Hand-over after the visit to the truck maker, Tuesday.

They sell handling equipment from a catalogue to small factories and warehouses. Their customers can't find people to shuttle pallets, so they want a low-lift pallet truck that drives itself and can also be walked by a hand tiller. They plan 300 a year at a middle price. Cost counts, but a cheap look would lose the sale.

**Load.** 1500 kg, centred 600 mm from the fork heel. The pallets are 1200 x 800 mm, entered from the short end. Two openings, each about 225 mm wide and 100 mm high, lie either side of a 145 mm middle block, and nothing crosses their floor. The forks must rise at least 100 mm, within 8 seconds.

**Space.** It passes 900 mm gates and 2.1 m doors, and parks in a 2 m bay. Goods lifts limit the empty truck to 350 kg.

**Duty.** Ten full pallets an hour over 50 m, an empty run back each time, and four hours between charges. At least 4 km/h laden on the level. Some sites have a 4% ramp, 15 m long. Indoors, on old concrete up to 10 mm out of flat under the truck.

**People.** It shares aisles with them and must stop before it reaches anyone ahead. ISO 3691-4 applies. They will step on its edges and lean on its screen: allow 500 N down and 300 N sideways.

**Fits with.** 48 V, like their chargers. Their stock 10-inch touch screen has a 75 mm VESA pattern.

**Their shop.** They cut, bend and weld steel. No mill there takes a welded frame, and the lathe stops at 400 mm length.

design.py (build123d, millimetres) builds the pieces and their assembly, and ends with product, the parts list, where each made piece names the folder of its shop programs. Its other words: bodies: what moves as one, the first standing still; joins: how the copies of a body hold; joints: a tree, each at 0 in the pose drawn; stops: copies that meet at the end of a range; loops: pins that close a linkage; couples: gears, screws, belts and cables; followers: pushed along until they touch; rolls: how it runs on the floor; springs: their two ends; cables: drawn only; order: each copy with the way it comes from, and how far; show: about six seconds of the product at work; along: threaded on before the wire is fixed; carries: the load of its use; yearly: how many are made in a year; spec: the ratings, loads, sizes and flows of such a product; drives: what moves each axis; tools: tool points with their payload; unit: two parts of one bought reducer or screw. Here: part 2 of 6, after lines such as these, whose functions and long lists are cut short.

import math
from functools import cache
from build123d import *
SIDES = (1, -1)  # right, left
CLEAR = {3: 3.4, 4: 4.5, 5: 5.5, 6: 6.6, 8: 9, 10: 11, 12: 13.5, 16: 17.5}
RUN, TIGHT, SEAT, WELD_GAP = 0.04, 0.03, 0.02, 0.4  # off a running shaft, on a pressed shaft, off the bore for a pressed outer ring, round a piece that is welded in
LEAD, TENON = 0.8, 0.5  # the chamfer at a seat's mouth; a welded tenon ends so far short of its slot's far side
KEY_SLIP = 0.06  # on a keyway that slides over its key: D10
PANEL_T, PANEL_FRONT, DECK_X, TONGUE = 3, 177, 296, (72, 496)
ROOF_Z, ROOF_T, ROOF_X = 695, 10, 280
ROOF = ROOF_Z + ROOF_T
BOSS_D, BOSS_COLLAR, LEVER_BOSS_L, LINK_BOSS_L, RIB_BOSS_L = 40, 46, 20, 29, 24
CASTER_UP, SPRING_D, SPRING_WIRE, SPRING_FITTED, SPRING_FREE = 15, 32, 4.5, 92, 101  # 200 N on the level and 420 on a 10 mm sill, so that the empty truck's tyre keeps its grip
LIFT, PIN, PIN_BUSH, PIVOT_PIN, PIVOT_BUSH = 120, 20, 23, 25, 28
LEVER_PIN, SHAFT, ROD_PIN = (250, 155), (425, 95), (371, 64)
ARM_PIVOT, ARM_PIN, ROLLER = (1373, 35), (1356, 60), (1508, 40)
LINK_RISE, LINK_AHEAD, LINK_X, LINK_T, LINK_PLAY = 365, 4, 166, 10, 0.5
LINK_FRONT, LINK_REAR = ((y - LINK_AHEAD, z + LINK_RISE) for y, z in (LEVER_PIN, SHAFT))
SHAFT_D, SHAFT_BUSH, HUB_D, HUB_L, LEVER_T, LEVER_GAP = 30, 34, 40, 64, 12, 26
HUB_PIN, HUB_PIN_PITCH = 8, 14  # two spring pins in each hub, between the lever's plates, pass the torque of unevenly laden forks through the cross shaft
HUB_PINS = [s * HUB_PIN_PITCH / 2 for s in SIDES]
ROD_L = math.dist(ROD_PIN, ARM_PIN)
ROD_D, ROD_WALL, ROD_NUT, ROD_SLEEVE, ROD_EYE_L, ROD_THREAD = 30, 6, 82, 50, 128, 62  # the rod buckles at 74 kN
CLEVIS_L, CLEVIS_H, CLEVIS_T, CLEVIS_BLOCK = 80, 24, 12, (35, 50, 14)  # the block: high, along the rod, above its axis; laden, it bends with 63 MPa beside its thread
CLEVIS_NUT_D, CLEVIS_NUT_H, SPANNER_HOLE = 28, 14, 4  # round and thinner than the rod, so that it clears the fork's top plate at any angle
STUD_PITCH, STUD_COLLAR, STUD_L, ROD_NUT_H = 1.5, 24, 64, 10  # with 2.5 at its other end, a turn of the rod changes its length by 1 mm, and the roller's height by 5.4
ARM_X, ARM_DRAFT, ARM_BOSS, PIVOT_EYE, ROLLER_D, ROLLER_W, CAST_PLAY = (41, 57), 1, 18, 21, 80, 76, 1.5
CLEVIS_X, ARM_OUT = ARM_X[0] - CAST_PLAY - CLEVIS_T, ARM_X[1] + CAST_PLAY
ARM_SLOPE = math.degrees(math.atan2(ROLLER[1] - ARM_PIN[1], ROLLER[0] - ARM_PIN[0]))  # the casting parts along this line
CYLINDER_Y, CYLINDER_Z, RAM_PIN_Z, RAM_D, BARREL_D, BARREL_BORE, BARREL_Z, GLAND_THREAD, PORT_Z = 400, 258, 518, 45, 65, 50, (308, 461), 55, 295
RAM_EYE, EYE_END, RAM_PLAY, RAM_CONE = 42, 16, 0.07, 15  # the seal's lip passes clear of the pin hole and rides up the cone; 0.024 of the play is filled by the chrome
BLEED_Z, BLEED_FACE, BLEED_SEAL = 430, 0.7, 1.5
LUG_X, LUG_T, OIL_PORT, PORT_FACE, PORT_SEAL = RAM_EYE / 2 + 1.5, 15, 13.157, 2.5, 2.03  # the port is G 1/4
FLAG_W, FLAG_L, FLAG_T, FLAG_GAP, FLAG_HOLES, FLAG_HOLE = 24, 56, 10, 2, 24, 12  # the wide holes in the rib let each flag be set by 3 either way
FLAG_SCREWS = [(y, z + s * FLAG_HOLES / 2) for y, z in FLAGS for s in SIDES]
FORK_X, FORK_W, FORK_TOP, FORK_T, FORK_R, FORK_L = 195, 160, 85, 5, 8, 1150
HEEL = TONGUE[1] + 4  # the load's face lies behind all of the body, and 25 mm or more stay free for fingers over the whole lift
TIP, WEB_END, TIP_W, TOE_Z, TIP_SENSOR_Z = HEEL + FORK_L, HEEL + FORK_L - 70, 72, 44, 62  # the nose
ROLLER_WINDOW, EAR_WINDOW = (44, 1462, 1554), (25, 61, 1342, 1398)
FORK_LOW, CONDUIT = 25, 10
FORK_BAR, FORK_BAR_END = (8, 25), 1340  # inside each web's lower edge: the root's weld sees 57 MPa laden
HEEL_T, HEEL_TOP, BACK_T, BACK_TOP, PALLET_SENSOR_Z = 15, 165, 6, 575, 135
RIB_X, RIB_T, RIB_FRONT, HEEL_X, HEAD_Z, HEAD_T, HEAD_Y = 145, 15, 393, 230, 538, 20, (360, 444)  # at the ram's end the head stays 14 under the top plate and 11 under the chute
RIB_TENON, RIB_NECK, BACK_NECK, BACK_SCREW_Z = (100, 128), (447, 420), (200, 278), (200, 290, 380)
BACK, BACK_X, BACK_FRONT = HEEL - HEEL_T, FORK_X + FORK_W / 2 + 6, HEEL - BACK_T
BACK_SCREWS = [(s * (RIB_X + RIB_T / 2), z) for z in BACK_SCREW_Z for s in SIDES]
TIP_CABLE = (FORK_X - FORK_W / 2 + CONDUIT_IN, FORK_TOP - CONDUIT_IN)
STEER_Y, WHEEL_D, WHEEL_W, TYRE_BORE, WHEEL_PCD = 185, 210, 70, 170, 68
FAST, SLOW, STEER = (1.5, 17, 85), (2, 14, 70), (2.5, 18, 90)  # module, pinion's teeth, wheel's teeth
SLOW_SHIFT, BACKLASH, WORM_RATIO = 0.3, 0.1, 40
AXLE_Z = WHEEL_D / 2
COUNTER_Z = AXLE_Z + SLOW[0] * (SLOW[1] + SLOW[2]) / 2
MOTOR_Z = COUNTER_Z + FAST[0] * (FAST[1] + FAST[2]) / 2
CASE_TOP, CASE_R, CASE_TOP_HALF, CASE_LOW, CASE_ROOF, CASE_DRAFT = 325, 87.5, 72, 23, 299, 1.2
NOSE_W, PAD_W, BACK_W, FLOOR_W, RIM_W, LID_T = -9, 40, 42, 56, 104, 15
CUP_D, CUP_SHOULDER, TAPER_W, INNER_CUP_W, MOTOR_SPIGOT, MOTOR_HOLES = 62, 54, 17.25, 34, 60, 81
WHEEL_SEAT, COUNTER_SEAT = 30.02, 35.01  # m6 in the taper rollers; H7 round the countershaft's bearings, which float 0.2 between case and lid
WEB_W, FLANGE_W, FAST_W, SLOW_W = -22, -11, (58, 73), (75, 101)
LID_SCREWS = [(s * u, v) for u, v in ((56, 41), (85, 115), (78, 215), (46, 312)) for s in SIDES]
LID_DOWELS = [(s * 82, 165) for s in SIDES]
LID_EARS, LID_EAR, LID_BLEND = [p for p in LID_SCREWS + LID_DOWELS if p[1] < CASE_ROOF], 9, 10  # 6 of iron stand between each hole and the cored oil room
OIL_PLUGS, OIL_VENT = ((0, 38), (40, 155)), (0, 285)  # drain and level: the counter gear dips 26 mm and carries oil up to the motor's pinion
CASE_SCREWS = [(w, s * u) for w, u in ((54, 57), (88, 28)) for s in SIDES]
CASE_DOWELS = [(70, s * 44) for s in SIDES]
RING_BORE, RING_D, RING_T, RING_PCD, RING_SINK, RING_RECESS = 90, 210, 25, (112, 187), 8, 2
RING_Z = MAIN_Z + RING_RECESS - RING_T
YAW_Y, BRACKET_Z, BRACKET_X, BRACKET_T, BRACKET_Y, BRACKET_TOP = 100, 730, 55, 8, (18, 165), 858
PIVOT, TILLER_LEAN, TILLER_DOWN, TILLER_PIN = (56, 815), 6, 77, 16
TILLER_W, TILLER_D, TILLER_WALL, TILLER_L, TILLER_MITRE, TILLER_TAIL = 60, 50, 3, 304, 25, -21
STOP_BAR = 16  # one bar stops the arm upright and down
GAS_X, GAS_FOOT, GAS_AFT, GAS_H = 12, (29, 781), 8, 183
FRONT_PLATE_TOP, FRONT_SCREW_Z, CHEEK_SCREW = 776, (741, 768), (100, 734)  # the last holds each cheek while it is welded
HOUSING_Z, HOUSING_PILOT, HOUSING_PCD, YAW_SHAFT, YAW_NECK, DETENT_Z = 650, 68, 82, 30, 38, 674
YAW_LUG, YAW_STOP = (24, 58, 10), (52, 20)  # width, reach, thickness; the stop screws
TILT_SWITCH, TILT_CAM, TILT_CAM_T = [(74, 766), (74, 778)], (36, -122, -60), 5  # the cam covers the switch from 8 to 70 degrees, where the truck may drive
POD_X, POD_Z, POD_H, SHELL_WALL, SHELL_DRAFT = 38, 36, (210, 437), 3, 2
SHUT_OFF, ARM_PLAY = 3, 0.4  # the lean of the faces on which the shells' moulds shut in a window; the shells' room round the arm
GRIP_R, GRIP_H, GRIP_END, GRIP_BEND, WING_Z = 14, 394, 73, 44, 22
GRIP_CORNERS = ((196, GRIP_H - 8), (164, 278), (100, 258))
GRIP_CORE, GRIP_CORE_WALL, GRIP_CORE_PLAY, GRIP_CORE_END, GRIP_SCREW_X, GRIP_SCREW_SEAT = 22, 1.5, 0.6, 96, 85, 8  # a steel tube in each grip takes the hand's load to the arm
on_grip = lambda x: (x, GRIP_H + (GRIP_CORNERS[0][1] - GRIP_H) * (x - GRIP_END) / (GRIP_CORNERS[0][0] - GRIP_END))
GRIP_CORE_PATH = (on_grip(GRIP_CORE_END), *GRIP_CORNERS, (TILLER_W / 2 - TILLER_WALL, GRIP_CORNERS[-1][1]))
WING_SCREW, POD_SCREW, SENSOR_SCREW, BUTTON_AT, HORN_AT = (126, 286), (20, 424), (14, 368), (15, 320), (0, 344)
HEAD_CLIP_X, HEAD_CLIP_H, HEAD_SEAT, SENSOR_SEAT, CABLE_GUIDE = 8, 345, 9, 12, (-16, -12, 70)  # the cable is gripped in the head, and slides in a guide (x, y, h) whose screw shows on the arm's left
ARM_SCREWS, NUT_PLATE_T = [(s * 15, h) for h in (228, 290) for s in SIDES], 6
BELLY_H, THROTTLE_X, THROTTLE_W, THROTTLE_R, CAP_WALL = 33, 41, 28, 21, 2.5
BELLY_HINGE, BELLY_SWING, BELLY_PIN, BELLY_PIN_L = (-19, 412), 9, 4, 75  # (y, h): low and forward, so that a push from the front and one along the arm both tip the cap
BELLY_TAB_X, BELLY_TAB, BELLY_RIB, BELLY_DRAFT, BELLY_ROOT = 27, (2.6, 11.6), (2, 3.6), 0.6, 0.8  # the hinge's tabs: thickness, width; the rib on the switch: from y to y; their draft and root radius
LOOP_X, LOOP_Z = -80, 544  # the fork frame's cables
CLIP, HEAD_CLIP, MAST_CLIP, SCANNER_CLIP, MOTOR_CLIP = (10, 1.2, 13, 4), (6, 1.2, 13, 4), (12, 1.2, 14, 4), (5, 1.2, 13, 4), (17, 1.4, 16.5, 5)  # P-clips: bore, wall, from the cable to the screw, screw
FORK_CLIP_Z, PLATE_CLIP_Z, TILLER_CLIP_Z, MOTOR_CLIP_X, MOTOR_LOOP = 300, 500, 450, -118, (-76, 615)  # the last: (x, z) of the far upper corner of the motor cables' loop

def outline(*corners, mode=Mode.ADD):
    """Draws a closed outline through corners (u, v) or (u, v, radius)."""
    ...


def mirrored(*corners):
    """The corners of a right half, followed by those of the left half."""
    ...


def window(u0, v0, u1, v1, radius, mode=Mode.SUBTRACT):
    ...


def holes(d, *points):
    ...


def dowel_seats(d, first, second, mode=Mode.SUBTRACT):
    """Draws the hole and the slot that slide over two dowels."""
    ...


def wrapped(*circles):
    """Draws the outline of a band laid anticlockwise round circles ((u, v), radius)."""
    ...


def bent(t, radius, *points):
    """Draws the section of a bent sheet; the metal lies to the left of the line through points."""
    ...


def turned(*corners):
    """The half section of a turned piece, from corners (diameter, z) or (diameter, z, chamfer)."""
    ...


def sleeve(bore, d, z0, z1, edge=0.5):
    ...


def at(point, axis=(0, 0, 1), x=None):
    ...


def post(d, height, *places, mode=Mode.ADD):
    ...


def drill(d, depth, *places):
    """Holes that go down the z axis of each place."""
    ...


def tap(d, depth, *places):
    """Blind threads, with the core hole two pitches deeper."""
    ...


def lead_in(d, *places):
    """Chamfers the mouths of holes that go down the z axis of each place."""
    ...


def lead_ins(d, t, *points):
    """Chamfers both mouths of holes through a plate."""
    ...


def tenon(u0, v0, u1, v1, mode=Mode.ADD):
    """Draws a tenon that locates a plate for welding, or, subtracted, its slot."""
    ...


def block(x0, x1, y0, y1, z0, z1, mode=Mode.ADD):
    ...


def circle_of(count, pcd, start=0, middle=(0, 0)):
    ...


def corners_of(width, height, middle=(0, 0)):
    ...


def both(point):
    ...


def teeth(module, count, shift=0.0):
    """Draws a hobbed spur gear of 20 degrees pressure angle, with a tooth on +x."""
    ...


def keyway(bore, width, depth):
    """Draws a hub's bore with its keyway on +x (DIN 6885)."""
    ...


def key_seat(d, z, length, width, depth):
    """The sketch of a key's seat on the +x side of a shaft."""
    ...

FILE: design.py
def make_caster_spring():
    with BuildPart() as spring:
        with BuildSketch():
            Circle(SPRING_D / 2)
            holes(SPRING_D - 2 * SPRING_WIRE, (0, 0))
        extrude(amount=SPRING_FITTED)
    return spring.part


# ---------------------------------------------------------------- fork frame, welded
def make_fork():
    half, flat = FORK_W / 2, FORK_W / 2 - FORK_T - FORK_R
    with BuildPart() as fork:
        with BuildSketch(Plane.XZ.offset(-HEEL)):
            bent(FORK_T, FORK_R, (half, 10), (half, FORK_TOP), (-half, FORK_TOP), (-half, 10))
        extrude(amount=HEEL - WEB_END)
        with BuildSketch(Plane.YZ):  # the webs deepen toward the arm's pivot
            outline((HEEL, 0), (HEEL, FORK_LOW), (1150, FORK_LOW, 200), (ARM_PIVOT[0] - 50, 12, 200), (ARM_PIVOT[0] + 50, 12, 100), (WEB_END, TOE_Z), (WEB_END, 0))
        extrude(amount=half, both=True, mode=Mode.SUBTRACT)
        with BuildSketch(Plane.XY.offset(FORK_TOP - FORK_T)):
            outline(*mirrored((flat - 3, WEB_END), (flat - 3, WEB_END + 6), (half - 4, WEB_END + 6), (TIP_W / 2, TIP, 13)))
        extrude(amount=FORK_T)
        with BuildSketch(Plane.XY.offset(FORK_TOP - FORK_T)):
            window(-ROLLER_WINDOW[0], ROLLER_WINDOW[1], ROLLER_WINDOW[0], ROLLER_WINDOW[2], 10, Mode.ADD)
            for s in SIDES:
                window(s * EAR_WINDOW[0], EAR_WINDOW[2], s * EAR_WINDOW[1], EAR_WINDOW[3], 3, Mode.ADD)
        extrude(amount=FORK_T, mode=Mode.SUBTRACT)
        drill(PIVOT_PIN, FORK_W, at((half, *ARM_PIVOT), (1, 0, 0)))
    return fork.part


def make_fork_bar():
    with BuildPart() as bar:
        block(-FORK_BAR[0] / 2, FORK_BAR[0] / 2, HEEL, FORK_BAR_END, FORK_LOW, FORK_LOW + FORK_BAR[1])
    return bar.part


def make_toe():
    with BuildPart() as toe:
        with BuildSketch():
            bent(FORK_T, FORK_R, (FORK_W / 2 - 1.5, WEB_END + 2.8), (TIP_W / 2, TIP), (-TIP_W / 2, TIP), (1.5 - FORK_W / 2, WEB_END + 2.8))
        extrude(amount=FORK_TOP - FORK_T - TOE_Z)
        drill(18, FORK_T, at((0, TIP, TIP_SENSOR_Z - TOE_Z), (0, 1, 0)))  # M18 x 1
    return toe.part


def make_conduit():  # carries the tip sensor's cable
    with BuildPart() as tube:
        with BuildSketch():
            Circle(CONDUIT / 2)
            holes(CONDUIT - 2, (0, 0))
        extrude(amount=CONDUIT_L)
    return tube.part


CONDUIT_L, PIVOT_BOSS_L, PIVOT_NECK, PIVOT_LOCK = ROLLER[0] - HEEL, FORK_W / 2 - FORK_T - ARM_OUT, 32, 5


def make_pivot_boss():
    with BuildPart() as boss:
        revolve(turned((PIVOT_PIN, 0, 0.5), (PIVOT_NECK, 0, 0.5), (PIVOT_NECK, 2 * PIVOT_LOCK), (42, 2 * PIVOT_LOCK, 0.5), (42, PIVOT_BOSS_L, 0.5), (PIVOT_PIN, PIVOT_BOSS_L, 0.5)), Axis.Z)
        drill(5, PIVOT_NECK, at((PIVOT_NECK / 2, 0, PIVOT_LOCK), (1, 0, 0)))
    return boss.part


def make_heel_plate():
    with BuildPart() as plate:
        with BuildSketch():
            outline(*mirrored((BACK_X, FORK_LOW - 3, 5), (BACK_X, HEEL_TOP)))
            for s in SIDES:
                window(s * (FORK_X - 20), -20, s * (FORK_X + 20), FORK_TOP - FORK_T + 2, 14)  # push rod
                for x in (RIB_X, HEEL_X):
                    tenon(s * x, RIB_TENON[0], s * (x + RIB_T), RIB_TENON[1], Mode.SUBTRACT)
            holes(CONDUIT - 2, *both(TIP_CABLE))
            holes(18, (0, PALLET_SENSOR_Z))  # M18 x 1
        extrude(amount=HEEL_T)
    return plate.part


def make_back_plate():  # comes off to bleed the cylinder and to reach its gland, pins and hose
    x, z = BACK_NECK
    with BuildPart() as plate:
        with BuildSketch():
            outline(*mirrored((BACK_X, HEEL_TOP + 1), (BACK_X, z, 20), (x, z + 40, 30), (x, BACK_TOP, 10)))
            holes(4, (LOOP_X + CLIP[2], FORK_CLIP_Z))
        extrude(amount=BACK_T)
        with Locations(*(at((*p, 0), (0, 0, -1)) for p in BACK_SCREWS)):
            CounterSinkHole(CLEAR[6] / 2, 6.75, counter_sink_angle=90)
    return plate.part


def make_rib():
    y, z = RIB_NECK  # its head rises in front of the rear panel
    with BuildPart() as rib:
        with BuildSketch():
            outline((BACK, FORK_LOW), (RIB_FRONT, 62, 30), (RIB_FRONT, 140, 30), (RIB_FRONT + 17, 200, 60), (RIB_FRONT + 17, 340, 60), (RIB_FRONT - 12, 400, 60), (RIB_FRONT - 12, HEAD_Z),
                    (HEAD_Y[1], HEAD_Z), (HEAD_Y[1], LINK_REAR[1] + 36, 20), (y, LINK_REAR[1] + 16, 20), (y, z, 10), (BACK_FRONT, z - 15), (BACK_FRONT, HEEL_TOP + WELD_GAP), (BACK, HEEL_TOP + WELD_GAP))
            tenon(BACK, RIB_TENON[0], HEEL - TENON, RIB_TENON[1])
            holes(SHAFT_BUSH, SHAFT)
            holes(BOSS_D + WELD_GAP, LINK_REAR)
            holes(FLAG_HOLE, *FLAG_SCREWS)
        extrude(amount=RIB_T)
        lead_ins(SHAFT_BUSH, RIB_T, SHAFT)
        tap(6, 16, *(at((BACK_FRONT, level, RIB_T / 2), (1, 0, 0)) for level in BACK_SCREW_Z))
    return rib.part


def make_heel_cheek():
    with BuildPart() as cheek:
        with BuildSketch():
            outline((BACK, FORK_LOW), (RIB_FRONT, 62, 30), (RIB_FRONT, 130, 30), (BACK, 140))
            tenon(BACK, RIB_TENON[0], HEEL - TENON, RIB_TENON[1])
            holes(SHAFT_BUSH, SHAFT)
        extrude(amount=RIB_T)
        lead_ins(SHAFT_BUSH, RIB_T, SHAFT)
    return cheek.part


def make_head_plate():
    with BuildPart() as plate:
        with BuildSketch():
            outline(*mirrored((60, HEAD_Y[0], 30), (RIB_X + RIB_T, RIB_FRONT - 16, 5), (RIB_X + RIB_T, HEAD_Y[1])))
        extrude(amount=HEAD_T)
    return plate.part


def make_head_lug():
    with BuildPart() as lug:
        with BuildSketch():
            outline((CYLINDER_Y + 32, HEAD_Z), (CYLINDER_Y - 32, HEAD_Z), (CYLINDER_Y - 20, RAM_PIN_Z - 22, 18), (CYLINDER_Y + 20, RAM_PIN_Z - 22, 18))
            holes(PIN_BUSH, (CYLINDER_Y, RAM_PIN_Z))
        extrude(amount=LUG_T)
        lead_ins(PIN_BUSH, LUG_T, (CYLINDER_Y, RAM_PIN_Z))
    return lug.part


def make_lift_flag():
    with BuildPart() as flag:
        with BuildSketch():
            RectangleRounded(FLAG_W, FLAG_L, 2)
            holes(6, *((0, s * FLAG_HOLES / 2) for s in SIDES))
        extrude(amount=FLAG_T)
    return flag.part


# ---------------------------------------------------------------- lift linkage
def make_lever_plate():
    with BuildPart() as plate:
        with BuildSketch():
            wrapped((LEVER_PIN, 22), (ROD_PIN, 22), (SHAFT, 32))
            holes(PIN, LEVER_PIN, ROD_PIN)
            holes(HUB_D + WELD_GAP, SHAFT)
        extrude(amount=LEVER_T)
    return plate.part


def make_lever_hub():
    with BuildPart() as hub:
        revolve(sleeve(SHAFT_D + RUN, HUB_D, -HUB_L / 2, HUB_L / 2), Axis.Z)
        drill(HUB_PIN, HUB_D, *(at((HUB_D / 2, 0, z), (1, 0, 0)) for z in HUB_PINS))
    return hub.part


SHAFT_END, SHAFT_LEAD = HEEL_X + RIB_T, (0.45, 1.7)


def make_cross_shaft():  # too long for the lathe: its ends are sawn and their lead-ins ground
    tip, full = SHAFT_D - 2 * SHAFT_LEAD[0], SHAFT_END - SHAFT_LEAD[1]
    with BuildPart() as shaft:
        revolve(turned((0, -SHAFT_END), (tip, -SHAFT_END), (SHAFT_D, -full), (SHAFT_D, full), (tip, SHAFT_END), (0, SHAFT_END)), Axis.Z)
        drill(HUB_PIN, SHAFT_D, *(at((SHAFT_D / 2, 0, s * FORK_X + z), (1, 0, 0)) for s in SIDES for z in HUB_PINS))
    return shaft.part


def make_upper_link():
    with BuildPart() as link:
        with BuildSketch():
            wrapped((LINK_FRONT, 21), (LINK_REAR, 21))
            holes(PIN_BUSH, LINK_FRONT, LINK_REAR)
        extrude(amount=LINK_T)
        lead_ins(PIN_BUSH, LINK_T, LINK_FRONT, LINK_REAR)
    return link.part


def headed_pin(grip, pressed=0):
    """A pivot pin from under its head, with the groove of a DIN 471 circlip 0.2 beyond the grip."""
    d, groove = PIN - RUN, grip + 0.2
    seat = ((PIN + TIGHT, 0), (PIN + TIGHT, pressed - 1), (d, pressed)) if pressed else ((d, 0),)
    return turned((0, -3.5), (26, -3.5, 0.8), (26, 0), *seat, (d, groove), (19, groove), (19, groove + 1.3), (d, groove + 1.3), (d, groove + 3.6, 0.7), (0, groove + 3.6))


LEVER_GRIP, LINK_GRIP, CYLINDER_GRIP = LEVER_GAP + 2 * LEVER_T, LINK_BOSS_L + LINK_T + 2 * LINK_PLAY, 2 * (LUG_X + LUG_T)


def make_lever_pin():
    with BuildPart() as pin:
        revolve(headed_pin(LEVER_GRIP), Axis.Z)
    return pin.part


def make_link_pin():
    with BuildPart() as pin:
        revolve(headed_pin(LINK_GRIP, RIB_BOSS_L), Axis.Z)
    return pin.part


def make_cylinder_pin():
    with BuildPart() as pin:
        revolve(headed_pin(CYLINDER_GRIP), Axis.Z)
    return pin.part


def make_clevis_pin():
    d, z = PIN - RUN, ARM_OUT
    end = ((d, z), (19, z), (19, z + 1.3), (d, z + 1.3), (d, z + 3.6, 0.7), (0, z + 3.6))
    with BuildPart() as pin:
        revolve(turned(*((c[0], -c[1], *c[2:]) for c in reversed(end)), *end), Axis.Z)
    return pin.part


ARM_PIN_LOCK, AXLE_LOCK = ARM_OUT + PIVOT_LOCK, sum(ARM_X) / 2


def make_arm_pin():
    with BuildPart() as pin:
        revolve(turned((0, -FORK_W / 2), (PIVOT_PIN - RUN, -FORK_W / 2, 1), (PIVOT_PIN - RUN, FORK_W / 2, 1), (0, FORK_W / 2)), Axis.Z)
        drill(5, PIVOT_PIN, at((PIVOT_PIN / 2, 0, ARM_PIN_LOCK), (1, 0, 0)))
    return pin.part


def make_roller_axle():
    with BuildPart() as axle:
        revolve(turned((0, 0.5 - ARM_X[1]), (PIN - RUN / 2, 0.5 - ARM_X[1], 1), (PIN - RUN / 2, ARM_X[1] - 0.5, 1), (0, ARM_X[1] - 0.5)), Axis.Z)
        drill(5, PIN, at((PIN / 2, 0, AXLE_LOCK), (1, 0, 0)))
    return axle.part


ROD_EYE_W = LEVER_GAP - 2
ROD_EYE_BLANK = turned((0, -20), (42, -20, 6), (42, 20, 6), (20, 20), (20, ROD_EYE_L, 2), (0, ROD_EYE_L))


def make_rod_eye():  # M20; half turns set the fork's level roughly, and turning the rod sets it finely
    with BuildPart() as eye:
        revolve(ROD_EYE_BLANK, Axis.Z)
        block(-ROD_EYE_W / 2, ROD_EYE_W / 2, -25, 25, -25, ROD_EYE_L, Mode.INTERSECT)
        drill(PIN_BUSH, ROD_EYE_W, at((ROD_EYE_W / 2, 0, 0), (1, 0, 0)))
        lead_in(PIN_BUSH, *(at((s * ROD_EYE_W / 2, 0, 0), (s, 0, 0)) for s in SIDES))
    return eye.part


def make_rod_sleeve():
    with BuildPart() as nut:
        revolve(turned((20, 0), (ROD_D, 0, 0.5), (ROD_D, ROD_SLEEVE, 1.5), (20, ROD_SLEEVE)), Axis.Z)  # M20
    return nut.part


TUBE_START, TUBE_L, CLEVIS_START = ROD_NUT + ROD_NUT_H + ROD_SLEEVE, 718, ROD_L - CLEVIS_L


def make_push_rod():
    with BuildPart() as tube:
        with BuildSketch():
            Circle(ROD_D / 2)
            holes(ROD_D - 2 * ROD_WALL, (0, 0))
        extrude(amount=TUBE_L)
    return tube.part


def make_rod_stud():  # M20 x 1.5
    spigot, end = ROD_D - 2 * ROD_WALL - WELD_GAP, STUD_COLLAR + STUD_L
    with BuildPart() as stud:
        revolve(turned((0, -10), (spigot, -10, 1), (spigot, 0), (ROD_D, 0, 1.5), (ROD_D, STUD_COLLAR, 0.5), (20, STUD_COLLAR), (20, end, 1.5), (0, end)), Axis.Z)
        drill(8, ROD_D, at((0, ROD_D / 2, STUD_COLLAR / 2 + 2), (0, 1, 0)))  # for a tommy bar
    return stud.part


def make_clevis_nut():  # M20 x 1.5; a hook spanner reaches it from under the fork
    with BuildPart() as nut:
        revolve(turned((20, 0), (CLEVIS_NUT_D, 0, 0.5), (CLEVIS_NUT_D, CLEVIS_NUT_H, 0.5), (20, CLEVIS_NUT_H)), Axis.Z)
        drill(SPANNER_HOLE, CLEVIS_NUT_D, *(at((*p, CLEVIS_NUT_H / 2), (*p, 0)) for p in circle_of(3, CLEVIS_NUT_D)))
    return nut.part


def make_clevis_block():  # most of its depth lies below the rod, away from the fork's top plate
    high, long, above = CLEVIS_BLOCK
    with BuildPart() as bridge:
        block(-CLEVIS_X, CLEVIS_X, -above, high - above, 0, long)
        drill(20, long, (0, 0, long))  # M20 x 1.5
    return bridge.part


def make_clevis_cheek():
    with BuildPart() as cheek:
        with BuildSketch():
            Circle(17)
            Rectangle(CLEVIS_L - 5, CLEVIS_H, align=(Align.MAX, Align.CENTER))
            holes(PIN, (0, 0))
        extrude(amount=CLEVIS_T)
    return cheek.part


def on_arm(point):
    """A point (y, z) of the linkage as (y, z) of the wheel arm, whose y runs from the clevis pin to the roller."""
    return tuple(Vector(point[0] - ARM_PIN[0], point[1] - ARM_PIN[1]).rotate(Axis.Z, -ARM_SLOPE))[:2]


ARM_L = on_arm(ROLLER)[0]


def drafted_wall(x0, x1, y=0):
    """Corners of a wall from x0 to x1 that thins to both sides of the parting."""
    lean = 50 * math.tan(math.radians(ARM_DRAFT))
    return (x0, y), (x0 + lean, y - 50), (x1 - lean, y - 50), (x1, y), (x1 - lean, y + 50), (x0 + lean, y + 50)


def wheel_arm_casting():
    with BuildPart() as arm:
        with BuildSketch(Plane.YZ):
            wrapped(((0, 0), ARM_BOSS), (on_arm(ARM_PIVOT), PIVOT_EYE), ((ARM_L, 0), ARM_BOSS))
        extrude(amount=ARM_X[1], both=True)
        with BuildSketch(Plane.XZ):
            for s in SIDES:
                outline(*((s * x, z) for x, z in drafted_wall(*ARM_X)))
        extrude(amount=2 * ARM_L, both=True, mode=Mode.INTERSECT)
        with BuildSketch(Plane.YZ):  # the bridge between both cheeks
            with Locations((77, 0)):
                SlotOverall(52, 18)
        extrude(amount=ARM_X[0] + 3, both=True)
        for s in SIDES:  # flares into each cheek
            with BuildSketch(Plane.YZ.offset(s * (ARM_X[0] - 5))):
                with Locations((77, 0)):
                    SlotOverall(52, 18)
            extrude(amount=s * 7, taper=-40)
    return arm.part


def make_wheel_arm():
    casting = wheel_arm_casting()
    with BuildPart() as arm:
        add(casting)
        for d, point in ((PIN_BUSH, ARM_PIN), (PIVOT_BUSH, ARM_PIVOT), (PIN, ROLLER)):
            drill(d, 2 * ARM_X[1], at((ARM_X[1], *on_arm(point)), (1, 0, 0)))
            lead_in(d, *(at((s * ARM_X[1], *on_arm(point)), (s, 0, 0)) for s in SIDES))
        drill(5, 2 * PIVOT_EYE, (AXLE_LOCK, ARM_L, PIVOT_EYE))  # right through, so that the axle's lock can be driven out
    return arm.part


# ---------------------------------------------------------------- lift cylinder; z from the lower pin
BARREL_LOW, BARREL_HIGH, RAM_TOP = BARREL_Z[0] - CYLINDER_Z, BARREL_Z[1] - CYLINDER_Z, RAM_PIN_Z - CYLINDER_Z
GLAND_IN, GLAND_OUT, GLAND_D, SEAL_Z, WIPER_Z = 18, 30, 69, 8, 22


def make_cylinder_base():
    with BuildPart() as base:
        revolve(turned((0, -EYE_END), (RAM_EYE, -EYE_END, 3), (RAM_EYE, 24), (BARREL_D, 24, 1), (BARREL_D, BARREL_LOW, 2), (BARREL_BORE - 0.2, BARREL_LOW), (BARREL_BORE - 0.2, BARREL_LOW + 5, 1), (0, BARREL_LOW + 5)), Axis.Z)
        drill(PIN, RAM_EYE, at((RAM_EYE / 2, 0, 0), (1, 0, 0)))
        port = at((BARREL_D / 2, 0, PORT_Z - CYLINDER_Z), (1, 0, 0))
        drill(22, PORT_FACE, port)
        drill(OIL_PORT, 14, port)  # G 1/4
        drill(11.8, 18, port)
        drill(6, BARREL_D / 2 + 3, port)
        drill(6, BARREL_LOW + 5 - PORT_Z + CYLINDER_Z, (0, 0, BARREL_LOW + 5))
    return base.part


def make_cylinder_tube():
    seat, relief, bleed = GLAND_THREAD + 4, GLAND_THREAD + 1, at((0, BARREL_D / 2, BLEED_Z - CYLINDER_Z), (0, 1, 0))
    with BuildPart() as tube:
        revolve(turned((BARREL_BORE, BARREL_LOW), (BARREL_D, BARREL_LOW, 2), (BARREL_D, BARREL_HIGH, 0.5), (seat, BARREL_HIGH, 0.5), (seat, BARREL_HIGH - 3.5), (GLAND_THREAD, BARREL_HIGH - 3.5),
                       (GLAND_THREAD, BARREL_HIGH - GLAND_IN - 1), (relief, BARREL_HIGH - GLAND_IN - 1), (relief, BARREL_HIGH - GLAND_IN - 5), (BARREL_BORE, BARREL_HIGH - GLAND_IN - 5)), Axis.Z)  # M55 x 1.5
        drill(12, BLEED_FACE, bleed)
        drill(6, BARREL_D / 2, bleed)  # M6, lets the air out under the gland
    return tube.part


def make_gland():
    relief, seal, wiper = GLAND_THREAD - 2.4, RAM_D + 10, RAM_D + 8
    with BuildPart() as gland:
        revolve(turned((RAM_D, -GLAND_IN, 0.5), (GLAND_THREAD, -GLAND_IN, 1), (GLAND_THREAD, -6.5), (relief, -6.5), (relief, -3.5), (GLAND_THREAD, -3.5), (GLAND_THREAD, 0), (GLAND_D, 0, 0.5), (GLAND_D, GLAND_OUT, 2),
                       (RAM_D, GLAND_OUT, 0.5), (RAM_D, WIPER_Z + 4), (wiper, WIPER_Z + 4), (wiper, WIPER_Z), (RAM_D, WIPER_Z), (RAM_D, SEAL_Z + 8), (seal, SEAL_Z + 8), (seal, SEAL_Z), (RAM_D, SEAL_Z)), Axis.Z)
        drill(6, 4, *(at((s * GLAND_D / 2, 0, 19), (s, 0, 0)) for s in SIDES))  # for a hook spanner
    return gland.part


RAM_FOOT, RAM_NECK = BARREL_LOW + 6, BARREL_HIGH + GLAND_OUT + 1


def make_ram():
    d = RAM_D - RAM_PLAY
    cone = (d - RAM_EYE) / 2 / math.tan(math.radians(RAM_CONE))
    with BuildPart() as ram:
        revolve(turned((0, RAM_FOOT), (BARREL_BORE - 0.5, RAM_FOOT, 1), (BARREL_BORE - 0.5, RAM_FOOT + 6), (d, RAM_FOOT + 6), (d, RAM_NECK), (RAM_EYE, RAM_NECK + cone), (RAM_EYE, RAM_TOP + EYE_END, 3), (0, RAM_TOP + EYE_END)), Axis.Z)
        drill(PIN, RAM_EYE, at((RAM_EYE / 2, 0, RAM_TOP), (1, 0, 0)))
    return ram.part


# ---------------------------------------------------------------- drive unit; x along the floor, y up, z along the axle
def case_outline(top):
    """Draws the outline of case and lid, with an ear round each screw and dowel beside the oil room."""
    with BuildSketch() as shape:
        outline(*mirrored((36, CASE_LOW, 60), (CASE_R, 66, 70), (CASE_R, 135, 200), (CASE_TOP_HALF, top, 8)))
        with Locations(*LID_EARS):
            Circle(LID_EAR)
        offset(amount=LID_BLEND)  # out and back, which blends the ears in
        offset(amount=-LID_BLEND)
    add(shape.sketch)


def gear_case_casting(stock=0):
    """The casting, with stock on the faces that are machined."""
    rim = RIM_W + stock
    with BuildPart() as case:
        with BuildSketch(Plane.XY.offset(rim)):
            case_outline(CASE_TOP + 3.5)
        extrude(amount=BACK_W - rim, taper=CASE_DRAFT)
        with BuildSketch(Plane.XY.offset(BACK_W)):
            window(-53, MOTOR_Z - 53, 53, MOTOR_Z + 53, 12, Mode.ADD)
        extrude(amount=PAD_W - stock - BACK_W, taper=50)
        with Locations((0, AXLE_Z, NOSE_W - stock)):
            Cone(39, 42, BACK_W - NOSE_W + stock, align=(Align.CENTER, Align.CENTER, Align.MIN))
        fillet(case.edges().filter_by(GeomType.CIRCLE).filter_by(lambda e: abs(e.radius - 42) < 0.01), 5)
        with BuildSketch(Plane.XY.offset(rim)):
            outline(*CASE_ROOM)
        extrude(amount=FLOOR_W - rim, taper=CASE_DRAFT, mode=Mode.SUBTRACT)
        fillet(case.faces().filter_by(Plane.XY).filter_by_position(Axis.Z, FLOOR_W - 0.1, FLOOR_W + 0.1)[0].outer_wire().edges(), 3)
    return case.part


CASE_ROOM = mirrored((75.5, AXLE_Z - 75.5, 75), (75.5, 135, 200), (CASE_TOP_HALF - 11, CASE_ROOF, 20))


def make_gear_case():
    casting = gear_case_casting()
    with BuildPart() as case:
        add(casting)
        block(-100, 100, CASE_TOP, CASE_TOP + 10, 0, RIM_W, Mode.SUBTRACT)
        post(CUP_SHOULDER, FLOOR_W - NOSE_W, (0, AXLE_Z, NOSE_W), mode=Mode.SUBTRACT)
        post(CUP_D - SEAT, TAPER_W - NOSE_W, (0, AXLE_Z, NOSE_W), mode=Mode.SUBTRACT)  # 30206 and seal 40 x 62
        drill(CUP_D - SEAT, FLOOR_W - INNER_CUP_W, (0, AXLE_Z, FLOOR_W))
        drill(COUNTER_SEAT, 10, (0, COUNTER_Z, FLOOR_W))  # 6202
        drill(26, 10.6, (0, COUNTER_Z, FLOOR_W))
        drill(MOTOR_SPIGOT, FLOOR_W - PAD_W, (0, MOTOR_Z, FLOOR_W))
        lead_in(CUP_D - SEAT, at((0, AXLE_Z, NOSE_W), (0, 0, -1)), at((0, AXLE_Z, FLOOR_W)))
        lead_in(COUNTER_SEAT, (0, COUNTER_Z, FLOOR_W))
        lead_in(MOTOR_SPIGOT, at((0, MOTOR_Z, PAD_W), (0, 0, -1)))
        tap(6, 10, *(at((*p, PAD_W), (0, 0, -1)) for p in corners_of(MOTOR_HOLES, MOTOR_HOLES, (0, MOTOR_Z))))
        tap(6, 14, *((*p, RIM_W) for p in LID_SCREWS))
        drill(6, 12, *((*p, RIM_W) for p in LID_DOWELS))
        tap(10, 18, *(at((u, CASE_TOP, w), (0, 1, 0)) for w, u in CASE_SCREWS))
        drill(8, 12, *(at((u, CASE_TOP, w), (0, 1, 0)) for w, u in CASE_DOWELS))
    return case.part


def make_gear_lid():
    with BuildPart() as lid:
        with BuildSketch():
            case_outline(CASE_TOP - 0.5)
            holes(CLEAR[6], *LID_SCREWS)
            dowel_seats(6, *LID_DOWELS)
            holes(10, *OIL_PLUGS, OIL_VENT)  # M10 x 1
        extrude(amount=LID_T)
        post(44, 11, (0, AXLE_Z), mode=Mode.SUBTRACT)
        post(COUNTER_SEAT, 11, (0, COUNTER_Z), mode=Mode.SUBTRACT)  # 6202
        post(26, 12, (0, COUNTER_Z), mode=Mode.SUBTRACT)
        lead_in(COUNTER_SEAT, at((0, COUNTER_Z, 0), (0, 0, -1)))
    return lid.part


SLOW_KEY, FAST_KEY = (sum(SLOW_W) / 2, 22, 8, 4), (sum(FAST_W) / 2, 14, 6, 3.5)  # middle, length, width, depth in the shaft

def make_wheel_shaft():
    d, end = WHEEL_SEAT, SLOW_W[1] - 0.5
    with BuildPart() as shaft:
        revolve(turned((0, WEB_W - 10), (39.95, WEB_W - 10, 1), (39.95, WEB_W), (90, WEB_W, 0.5), (90, FLANGE_W, 0.5), (40, FLANGE_W), (40, 0, 1), (d, 0), (d, end, 1), (0, end)), Axis.Z)
        drill(10, FLANGE_W - WEB_W, *((*p, FLANGE_W) for p in circle_of(5, WHEEL_PCD)))
        tap(10, 22, (0, 0, end))
        extrude(key_seat(30, *SLOW_KEY), 5, mode=Mode.SUBTRACT)
    return shaft.part


def make_cone_spacer():  # faced to suit each pair of bearings, for 0.02 to 0.05 of end play with the end bolt tight
    with BuildPart() as spacer:
        revolve(sleeve(30.2, 36, CONE_B, INNER_CUP_W + TAPER_W - CONE_B, 0.3), Axis.Z)
    return spacer.part


def make_gear_spacer():
    with BuildPart() as spacer:
        revolve(sleeve(30.2, 36, INNER_CUP_W + TAPER_W, SLOW_W[0], 0.3), Axis.Z)
    return spacer.part


def make_wheel_gear():
    with BuildPart() as gear:
        with BuildSketch(Plane.XY.offset(SLOW_W[0])):
            teeth(SLOW[0], SLOW[2], -SLOW_SHIFT)
            keyway(WHEEL_SEAT - TIGHT, 8, 3.3)
        extrude(amount=SLOW_W[1] - SLOW_W[0])
    return gear.part


def make_countershaft():
    inner, outer, tip = FLOOR_W + 1, RIM_W - 0.2, SLOW[0] * (SLOW[1] + 2 + 2 * SLOW_SHIFT)
    with BuildPart() as shaft:
        revolve(turned((0, inner - 10.5), (15.01, inner - 10.5, 0.7), (15.01, inner), (20 + TIGHT, inner, 0.4), (20 + TIGHT, SLOW_W[1] + 1), (20, SLOW_W[1] + 1), (20, outer), (15.01, outer),
                       (15.01, outer + 10.5, 0.7), (0, outer + 10.5)), Axis.Z)
        with BuildSketch(Plane.XY.offset(FAST_W[1])):
            teeth(SLOW[0], SLOW[1], SLOW_SHIFT)
        extrude(amount=SLOW_W[1] + 1 - FAST_W[1])
        extrude(key_seat(20, *FAST_KEY), 3.6, mode=Mode.SUBTRACT)
    return shaft.part


def make_counter_gear():
    with BuildPart() as gear:
        with BuildSketch(Plane.XY.offset(FAST_W[0] + 1)):
            teeth(FAST[0], FAST[2])
            keyway(20, 6, 2.8)
        extrude(amount=FAST_W[1] - FAST_W[0] - 1)
    return gear.part


MOTOR_SHAFT_D, MOTOR_PINION_END, MOTOR_WASHER = 12, FAST_W[1] + 1, 3  # the pinion slides on its key, and an end screw draws it against the shaft's shoulder


def make_motor_pinion():
    with BuildPart() as pinion:
        with BuildSketch(Plane.XY.offset(FAST_W[0])):
            teeth(FAST[0], FAST[1])
            keyway(MOTOR_SHAFT_D, 4, 1.8)
        extrude(amount=MOTOR_PINION_END - FAST_W[0])
    return pinion.part


RING_GEAR_T, RING_GEAR_FACE = RING_Z - CASE_TOP, 21


def make_ring_gear():
    with BuildPart() as gear:
        with BuildSketch():
            teeth(STEER[0], STEER[2])
        extrude(amount=RING_GEAR_FACE)
        revolve(turned((0, 1), (134, 1), (134, RING_GEAR_T), (RING_BORE - RUN, RING_GEAR_T), (RING_BORE - RUN, RING_GEAR_T + 4, 1), (0, RING_GEAR_T + 4)), Axis.Z)
        revolve(turned((0, 0), (64, 0), (60, 2), (60, RING_GEAR_T + 2), (64, RING_GEAR_T + 4), (0, RING_GEAR_T + 4)), Axis.Z, mode=Mode.SUBTRACT)  # the motor's cables
        drill(8, RING_GEAR_T, *((*p, RING_GEAR_T) for p in circle_of(12, RING_PCD[0], 15)))
        with BuildSketch():
            dowel_seats(8, *CASE_DOWELS, Mode.ADD)
        extrude(amount=RING_GEAR_FACE, mode=Mode.SUBTRACT)
        drill(CLEAR[10], RING_GEAR_T, *((*p, RING_GEAR_T) for p in CASE_SCREWS))
        drill(18, 11, *((*p, RING_GEAR_FACE) for p in CASE_SCREWS))
    return gear.part


PINION_Z, PINION_L, PINION_BORE, PINION_WELL, PINION_WASHER = CASE_TOP + 2, 40, 18, (26, 7), 3  # an end screw, sunk in the well, draws the pinion up against the shaft's shoulder


def make_steering_pinion():
    with BuildPart() as pinion:
        with BuildSketch():
            teeth(STEER[0], STEER[1])
        extrude(amount=RING_GEAR_FACE)
        post(36, PINION_L, (0, 0))
        with BuildSketch():
            Circle(PINION_BORE / 2)
            Rectangle(11.8, 6 + KEY_SLIP, align=(Align.MIN, Align.CENTER))
        extrude(amount=PINION_L, mode=Mode.SUBTRACT)
        post(*PINION_WELL, (0, 0), mode=Mode.SUBTRACT)
    return pinion.part


# ---------------------------------------------------------------- tiller
def make_yaw_housing():
    seat = 55 - SEAT
    with BuildPart() as housing:
        revolve(turned((seat, HOUSING_Z, 0.5), (74, HOUSING_Z, 0.5), (74, ROOF_Z - 10), (96, ROOF_Z - 10, 0.5), (96, ROOF_Z, 0.5), (HOUSING_PILOT, ROOF_Z), (HOUSING_PILOT, ROOF, 1), (seat, ROOF, 0.5),
                       (seat, ROOF - 13), (49, ROOF - 13), (49, HOUSING_Z + 13), (seat, HOUSING_Z + 13)), Axis.Z)  # two 6006
        drill(6, 10, *((*p, ROOF_Z) for p in circle_of(4, HOUSING_PCD, 45)))
        drill(16, 18, at((0, -37, DETENT_Z), (0, -1, 0)))
        tap(4, 10, *(at((s * 32.5, 0, HOUSING_Z), (0, 0, -1)) for s in SIDES))
    return housing.part


def make_yaw_shaft():
    d, tail, end, top = YAW_SHAFT + 0.01, YAW_SHAFT - 0.02, HOUSING_Z - 26, BRACKET_Z + BRACKET_T  # k6 in the bearings
    with BuildPart() as shaft:
        revolve(turned((16, end, 1), (tail, end, 1), (tail, HOUSING_Z - 1.6), (28.6, HOUSING_Z - 1.6), (28.6, HOUSING_Z), (d, HOUSING_Z), (d, ROOF), (YAW_NECK, ROOF), (YAW_NECK, BRACKET_Z), (28, BRACKET_Z), (28, top, 1), (16, top, 1)), Axis.Z)
        drill(8, 10, at((0, -d / 2, DETENT_Z), (0, -1, 0)))  # the detent holds the tiller straight on
    return shaft.part


def make_yaw_lug():
    width, reach, t = YAW_LUG
    with BuildPart() as lug:
        with BuildSketch():
            Circle(YAW_NECK / 2 + 10)
            window(-width / 2, -reach, width / 2, 0, 3, Mode.ADD)
            holes(YAW_NECK + WELD_GAP, (0, 0))
        extrude(amount=t)
    return lug.part


BRACKET_IN = BRACKET_X - BRACKET_T


def make_bracket_base():
    with BuildPart() as base:
        with BuildSketch():
            outline(*mirrored((BRACKET_IN, BRACKET_Y[0]), (BRACKET_IN, BRACKET_Y[1] - 5)))
            holes(28 + WELD_GAP, (0, YAW_Y))
        extrude(amount=BRACKET_T)
        tap(4, 10, *(at((s * BRACKET_IN, CHEEK_SCREW[0], CHEEK_SCREW[1] - BRACKET_Z), (s, 0, 0)) for s in SIDES))
    return base.part


def make_bracket_cheek():
    front, rear = BRACKET_Y
    with BuildPart() as cheek:
        with BuildSketch():
            outline((front, BRACKET_Z - 2), (rear, BRACKET_Z - 2), (rear, 756, 10), (106, BRACKET_TOP, 25), (front, BRACKET_TOP, 12))
            holes(TILLER_PIN, PIVOT)
            holes(8, GAS_FOOT)
            holes(CLEAR[4], CHEEK_SCREW)
            holes(3, *TILT_SWITCH)
        extrude(amount=BRACKET_T)
        tap(4, 8, *(at((front, z, BRACKET_T / 2), (-1, 0, 0)) for z in (*FRONT_SCREW_Z, GAS_FOOT[1])))
    return cheek.part


def make_stop_bar():
    with BuildPart() as bar:
        Cylinder(STOP_BAR / 2, 2 * BRACKET_IN)
    return bar.part


FRONT_SCREWS = [p for z in FRONT_SCREW_Z for p in both((BRACKET_X - BRACKET_T / 2, z))]


def make_bracket_front():
    with BuildPart() as plate:
        with BuildSketch():
            window(-BRACKET_X - 1, BRACKET_Z, BRACKET_X + 1, FRONT_PLATE_TOP, 3, Mode.ADD)
            holes(CLEAR[4], *FRONT_SCREWS)
        extrude(amount=PANEL_T)
    return plate.part


TILLER_BOSS, GAS_SLOT = 28, (20, 120)  # width, to h


def make_tiller_arm():
    with BuildPart() as arm:
        with BuildSketch(Plane.XY.offset(-40)):
            RectangleRounded(TILLER_W, TILLER_D, 2 * TILLER_WALL)
            RectangleRounded(TILLER_W - 2 * TILLER_WALL, TILLER_D - 2 * TILLER_WALL, TILLER_WALL, mode=Mode.SUBTRACT)
        extrude(amount=TILLER_L + 40)
        split(bisect_by=Plane((0, 0, TILLER_TAIL), z_dir=Vector(0, 0, 1).rotate(Axis.X, -TILLER_MITRE)), keep=Keep.TOP)
        drill(TILLER_BOSS + WELD_GAP, TILLER_W, at((TILLER_W / 2, 0, 0), (1, 0, 0)))
        drill(GRIP_CORE + WELD_GAP, TILLER_W, at((TILLER_W / 2, 0, GRIP_CORE_PATH[-1][1]), (1, 0, 0)))
        drill(CLEAR[5], TILLER_WALL, at((-TILLER_W / 2, *CABLE_GUIDE[1:]), (-1, 0, 0)))
        drill(8.2, TILLER_W, at((TILLER_W / 2, GAS_AFT, GAS_H), (1, 0, 0)))
        drill(CLEAR[6], TILLER_WALL, *(at((x, TILLER_D / 2, h), (0, 1, 0)) for x, h in ARM_SCREWS))
        with BuildSketch(Plane.XZ.offset(TILLER_D / 2)):  # the gas spring swings out through this slot
            with Locations((GAS_X, (GAS_SLOT[1] - 40) / 2)):
                SlotOverall(GAS_SLOT[1] + 40, GAS_SLOT[0], rotation=90)
        extrude(amount=-TILLER_WALL, mode=Mode.SUBTRACT)
    return arm.part


def make_grip_core():
    with BuildPart() as core:
        with BuildLine() as path:
            FilletPolyline(*GRIP_CORE_PATH, radius=GRIP_BEND)
        with BuildSketch(Plane(path.line @ 0, x_dir=(0, 0, 1), z_dir=path.line % 0)):
            Circle(GRIP_CORE / 2)
            holes(GRIP_CORE - 2 * GRIP_CORE_WALL, (0, 0))
        sweep(path=path.line)
    return core.part


def make_tiller_boss():
    with BuildPart() as boss:
        revolve(sleeve(TILLER_PIN + 2, TILLER_BOSS, 0.5 - BRACKET_IN, BRACKET_IN - 0.5), Axis.Z)
    return boss.part


def make_tiller_pin():
    d, end = TILLER_PIN - RUN, 2 * BRACKET_X
    with BuildPart() as pin:
        revolve(turned((0, 0), (TILLER_PIN + TIGHT, 0, 0.5), (TILLER_PIN + TIGHT, BRACKET_T - 1), (d, BRACKET_T), (d, end, 1), (0, end)), Axis.Z)
    return pin.part


def make_nut_plate():
    with BuildPart() as plate:
        with BuildSketch():
            window(-23, ARM_SCREWS[0][1] - 10, 23, TILLER_L - 3, 3, Mode.ADD)
            holes(6, *ARM_SCREWS)
        extrude(amount=NUT_PLATE_T)
    return plate.part


def make_tilt_cam():
    radius, first, last = TILT_CAM
    with BuildPart() as cam:
        with BuildSketch():
            Circle(radius)
            Polygon((0, 0), *(Vector(2 * radius, 0).rotate(Axis.Z, a) for a in (first, last)), align=None, mode=Mode.INTERSECT)
            Circle(TILLER_BOSS / 2 + 5)
            holes(TILLER_BOSS + WELD_GAP, (0, 0))
        extrude(amount=TILT_CAM_T)
    return cam.part


def blend(body, limb, radius):
    """Adds a limb to a moulding that parts at z = 0, and rounds the corner where they meet."""
    before = body.part
    add(limb)
    fillet(new_edges(before, limb, combined=body.part).filter_by(lambda e: e.center().Z > 0.1), radius)


@cache
def tiller_half(inset):
    """One half of the solid head less inset all round: x across, y along the arm, z out of the parting."""
    r = (GRIP_CORE + GRIP_CORE_PLAY) / 2 if inset else GRIP_R
    with BuildPart() as side:
        with BuildLine() as path:
            FilletPolyline(on_grip(GRIP_END + inset), *GRIP_CORNERS, radius=GRIP_BEND)
        with BuildSketch(Plane(path.line @ 0, x_dir=(0, 0, 1), z_dir=path.line % 0)):
            Circle(r)
            split(bisect_by=Plane.YZ)
        sweep(path=path.line)
        if inset:
            fillet(side.faces().sort_by_distance(path.line @ 0 + Vector(0, 0, r / 2))[0].edges().sort_by(Axis.Z)[-1], SHELL_WALL / 2)
    with BuildPart() as wing:
        with BuildSketch() as plan:
            outline((0, 383, 30), (-166, 290, 20), (-118, 242, 80), (0, 226, 200), (118, 242, 80), (166, 290, 20))
            if inset:
                offset(amount=-inset)
        extrude(amount=WING_Z - inset, taper=SHELL_DRAFT)
        fillet(wing.edges().group_by(Axis.Z)[-1], 13 - inset)
    with BuildPart() as half:
        with BuildSketch():
            window(inset - POD_X, POD_H[0] + inset, POD_X - inset, POD_H[1] - inset, 10 - inset, Mode.ADD)
        extrude(amount=POD_Z - inset, taper=SHELL_DRAFT)
        fillet(half.edges().group_by(Axis.Z)[-1], 7 - inset)
        for limb in (wing.part, side.part, side.part.mirror(Plane.YZ)):
            blend(half, limb, SHELL_WALL / 2 + inset)
    return half.part


def shell_boss(d, height, *points):
    """Bosses that stand from height up into the shell's wall."""
    for x, y, top in points:
        with Locations((x, y, height)):
            Cone(d / 2, d / 2 + (top - height) * math.tan(math.radians(0.75)), top - height, align=(Align.CENTER, Align.CENTER, Align.MIN))


SHELL_SCREWS, GRIP_SCREWS = [*both((*WING_SCREW, WING_Z)), *both((*POD_SCREW, POD_Z))], both(on_grip(GRIP_SCREW_X))
BELLY_LOW = POD_H[1] + 1
BELLY_REST = Pos(0, *BELLY_HINGE) * Rot(BELLY_SWING, 0, 0) * Pos(0, -BELLY_HINGE[0], BELLY_LOW - BELLY_HINGE[1])  # the cap is drawn as it lies when pressed
BELLY_TRAVEL = (BELLY_REST * Pos(0, BELLY_RIB[0], 0)).position.Z - BELLY_LOW
BELLY_SLOT = -(BELLY_REST * Pos(0, BELLY_HINGE[0] - BELLY_TAB[1] / 2, -0.7)).position.Y  # the tabs rest against the slots' ends


def shell_windows(h, half, top, radius, *middles):
    """The sketch of windows in an end wall of the pod, which widen toward the parting."""
    with BuildSketch(Plane.XZ.offset(-h)) as windows:
        for x in middles:
            outline(*((x + c[0], *c[1:]) for c in mirrored((half + top * math.tan(math.radians(SHUT_OFF)), 0), (half, top, radius))))
    return windows.sketch


def arm_window():
    return shell_windows(POD_H[0], (TILLER_W + ARM_PLAY) / 2, TILLER_D / 2 + ARM_PLAY, 5, 0)


def tab_windows():
    """The belly cap's tabs swing in these slots."""
    return shell_windows(POD_H[1], BELLY_TAB[0] / 2 + 0.5, BELLY_SLOT, 0.4, BELLY_TAB_X, -BELLY_TAB_X)


def tiller_shell():
    outside, inside, opening = tiller_half(0), tiller_half(SHELL_WALL), arm_window()
    with BuildPart() as shell:
        add(outside)
        add(inside, mode=Mode.SUBTRACT)
        extrude(opening, 2 * SHELL_WALL, both=True, mode=Mode.SUBTRACT)
        block(-8.1, 8.1, POD_H[1] - 7, POD_H[1] + 1, -1, 8.1, Mode.SUBTRACT)  # the belly switch's neck
        drill(8.5, 2 * THROTTLE_X, at((THROTTLE_X, GRIP_H, 0), (1, 0, 0)))  # the throttle's shaft runs in the pod, and ends short of the grips
        shell_boss(9.5, 0, *((x, y, z - 2) for x, y, z in SHELL_SCREWS), *((*p, GRIP_R - 2) for p in GRIP_SCREWS))
    return shell.part


def cored(d, *spans):
    """Holes that have the diameter d at z = top and open toward z = low, by their core pins' draft."""
    for x, y, low, top in spans:
        with Locations((x, y, low)):
            Cone(d / 2 + (top - low) * math.tan(math.radians(0.55)), d / 2, top - low, align=(Align.CENTER, Align.CENTER, Align.MIN), mode=Mode.SUBTRACT)


def front_shell_moulding():
    blank, slots = tiller_shell(), tab_windows()
    with BuildPart() as shell:
        add(blank)
        cored(4.4, *((x, y, 0, z) for x, y, z in SHELL_SCREWS))
        cored(2.1, *((*p, 0, GRIP_R - SHELL_WALL) for p in GRIP_SCREWS))
        with BuildSketch(Plane.XY.offset(POD_Z)):  # a step above the long front panel
            window(-POD_X + 8.5, GRIP_H - 6, POD_X - 8.5, GRIP_H + 18, 2, Mode.ADD)
        extrude(amount=-1, taper=10, mode=Mode.SUBTRACT)
        extrude(slots, 2 * SHELL_WALL, both=True, mode=Mode.SUBTRACT)
    return shell.part


def make_front_shell():
    moulding = front_shell_moulding()
    with BuildPart() as shell:
        add(moulding)
        drill(BELLY_PIN, 2 * POD_X, at((POD_X, BELLY_HINGE[1], -BELLY_HINGE[0]), (1, 0, 0)))
    return shell.part


def grip_wells():
    """The room for the heads of the screws that close the grips."""
    with BuildPart() as wells:
        with Locations(*((*p, GRIP_SCREW_SEAT) for p in GRIP_SCREWS)):
            Cone(3.1, 3.3, GRIP_R - GRIP_SCREW_SEAT + 1, align=(Align.CENTER, Align.CENTER, Align.MIN))
    return wells.part


def make_rear_shell():
    blank, wells = tiller_shell(), grip_wells()
    with BuildPart() as shell:
        add(blank)
        add(wells, mode=Mode.SUBTRACT)
        cored(3.2, *((*p, 0, GRIP_SCREW_SEAT) for p in GRIP_SCREWS))
        cored(3, *((x, y, 0, z - SHELL_WALL) for x, y, z in both((*WING_SCREW, WING_Z))))
        cored(2.7, *((x, y, 0, z - SHELL_WALL) for x, y, z in both((*POD_SCREW, POD_Z))))
        shell_boss(12.5, TILLER_D / 2, *((*p, POD_Z - 2) for p in ARM_SCREWS))
        cored(CLEAR[6], *((*p, TILLER_D / 2, POD_Z) for p in ARM_SCREWS))
        shell_boss(9.5, HEAD_SEAT, (HEAD_CLIP_X + HEAD_CLIP[2], HEAD_CLIP_H, POD_Z - 2))
        cored(3.1, (HEAD_CLIP_X + HEAD_CLIP[2], HEAD_CLIP_H, HEAD_SEAT, POD_Z - SHELL_WALL))
        shell_boss(7.5, SENSOR_SEAT, *both((*SENSOR_SCREW, POD_Z - 2)))
        cored(2.1, *both((*SENSOR_SCREW, SENSOR_SEAT, POD_Z - SHELL_WALL)))
        drill(16.2, 5, *both((*BUTTON_AT, POD_Z)), (*HORN_AT, POD_Z))
    return shell.part


def throttle_body(inset):
    """The solid wheel less inset; z runs outward along the shaft."""
    with BuildPart() as body:
        with BuildSketch():
            wrapped(((-4, 0), THROTTLE_R - inset), ((28, 0), 12 - inset))
        extrude(amount=THROTTLE_W - inset, taper=1)
        fillet(body.edges().group_by(Axis.Z)[-1], 8 - inset)
    return body.part


def make_throttle_wheel():
    outside, inside = throttle_body(0), throttle_body(CAP_WALL)
    with BuildPart() as wheel:
        add(outside)
        add(inside, mode=Mode.SUBTRACT)
        shell_boss(11.6, THROTTLE_W - 9, (0, 0, THROTTLE_W - 1))  # hub
        with BuildSketch(Plane.XY.offset(THROTTLE_W - 9)):  # wedges on the 8 mm shaft and its flat
            Circle(4.04)
            split(bisect_by=Plane.YZ.offset(3.04), keep=Keep.BOTTOM)
        extrude(amount=9, taper=0.52, mode=Mode.SUBTRACT)
    return wheel.part


def belly_body(inset):
    """The solid cap less inset."""
    high, front, rear = BELLY_H - inset, inset + 4 - POD_Z, POD_Z + 4 - inset
    with BuildPart() as body:
        with BuildSketch(Plane.YZ):
            outline((front, 0), (rear, 0), (rear - 1, high, 12 - inset), (front + 0.45 * high, high, 38 - inset))
        extrude(amount=POD_X, both=True)
        for s in SIDES:
            split(bisect_by=Plane((s * (POD_X - 3 - inset), 0, 0), z_dir=Vector(s, 0, 0).rotate(Axis.Y, -s)), keep=Keep.BOTTOM)
        fillet(body.edges().filter_by(lambda e: abs(e.center().X) > POD_X / 2 and e.center().Z > 0.1), 8 - inset)
    return body.part


def belly_moulding():
    outside, inside, skin = belly_body(0), belly_body(CAP_WALL), belly_body(1)
    with BuildSketch() as tabs:
        with Locations(*both((BELLY_TAB_X, BELLY_HINGE[0]))):
            Rectangle(*BELLY_TAB)
    with BuildPart() as ribs:
        with BuildSketch():
            with Locations(*both((BELLY_TAB_X, BELLY_HINGE[0] + BELLY_TAB[1] / 2))):  # each tab's root runs on into the front wall
                Rectangle(BELLY_TAB[0], POD_Z, align=(Align.CENTER, Align.MAX))
            with Locations((0, sum(BELLY_RIB) / 2)):
                Rectangle(2 * POD_X, BELLY_RIB[1] - BELLY_RIB[0])
        extrude(amount=BELLY_H, taper=-BELLY_DRAFT)
        add(skin, mode=Mode.INTERSECT)
    with BuildPart() as cap:
        add(outside)
        add(inside, mode=Mode.SUBTRACT)
        for rib in ribs.solids():
            blend(cap, rib, BELLY_ROOT)
        extrude(tabs.sketch, BELLY_HINGE[1] - BELLY_TAB[1] / 2 - BELLY_LOW, taper=BELLY_DRAFT)
    return cap.part


def make_belly_cap():
    moulding = belly_moulding()
    with BuildPart() as cap:
        add(moulding)
        drill(BELLY_PIN + 0.2, 2 * POD_X, at((POD_X, BELLY_HINGE[0], BELLY_HINGE[1] - BELLY_LOW), (1, 0, 0)))
    return cap.part


# ---------------------------------------------------------------- mast
MAST_LOW = ROOF + 2
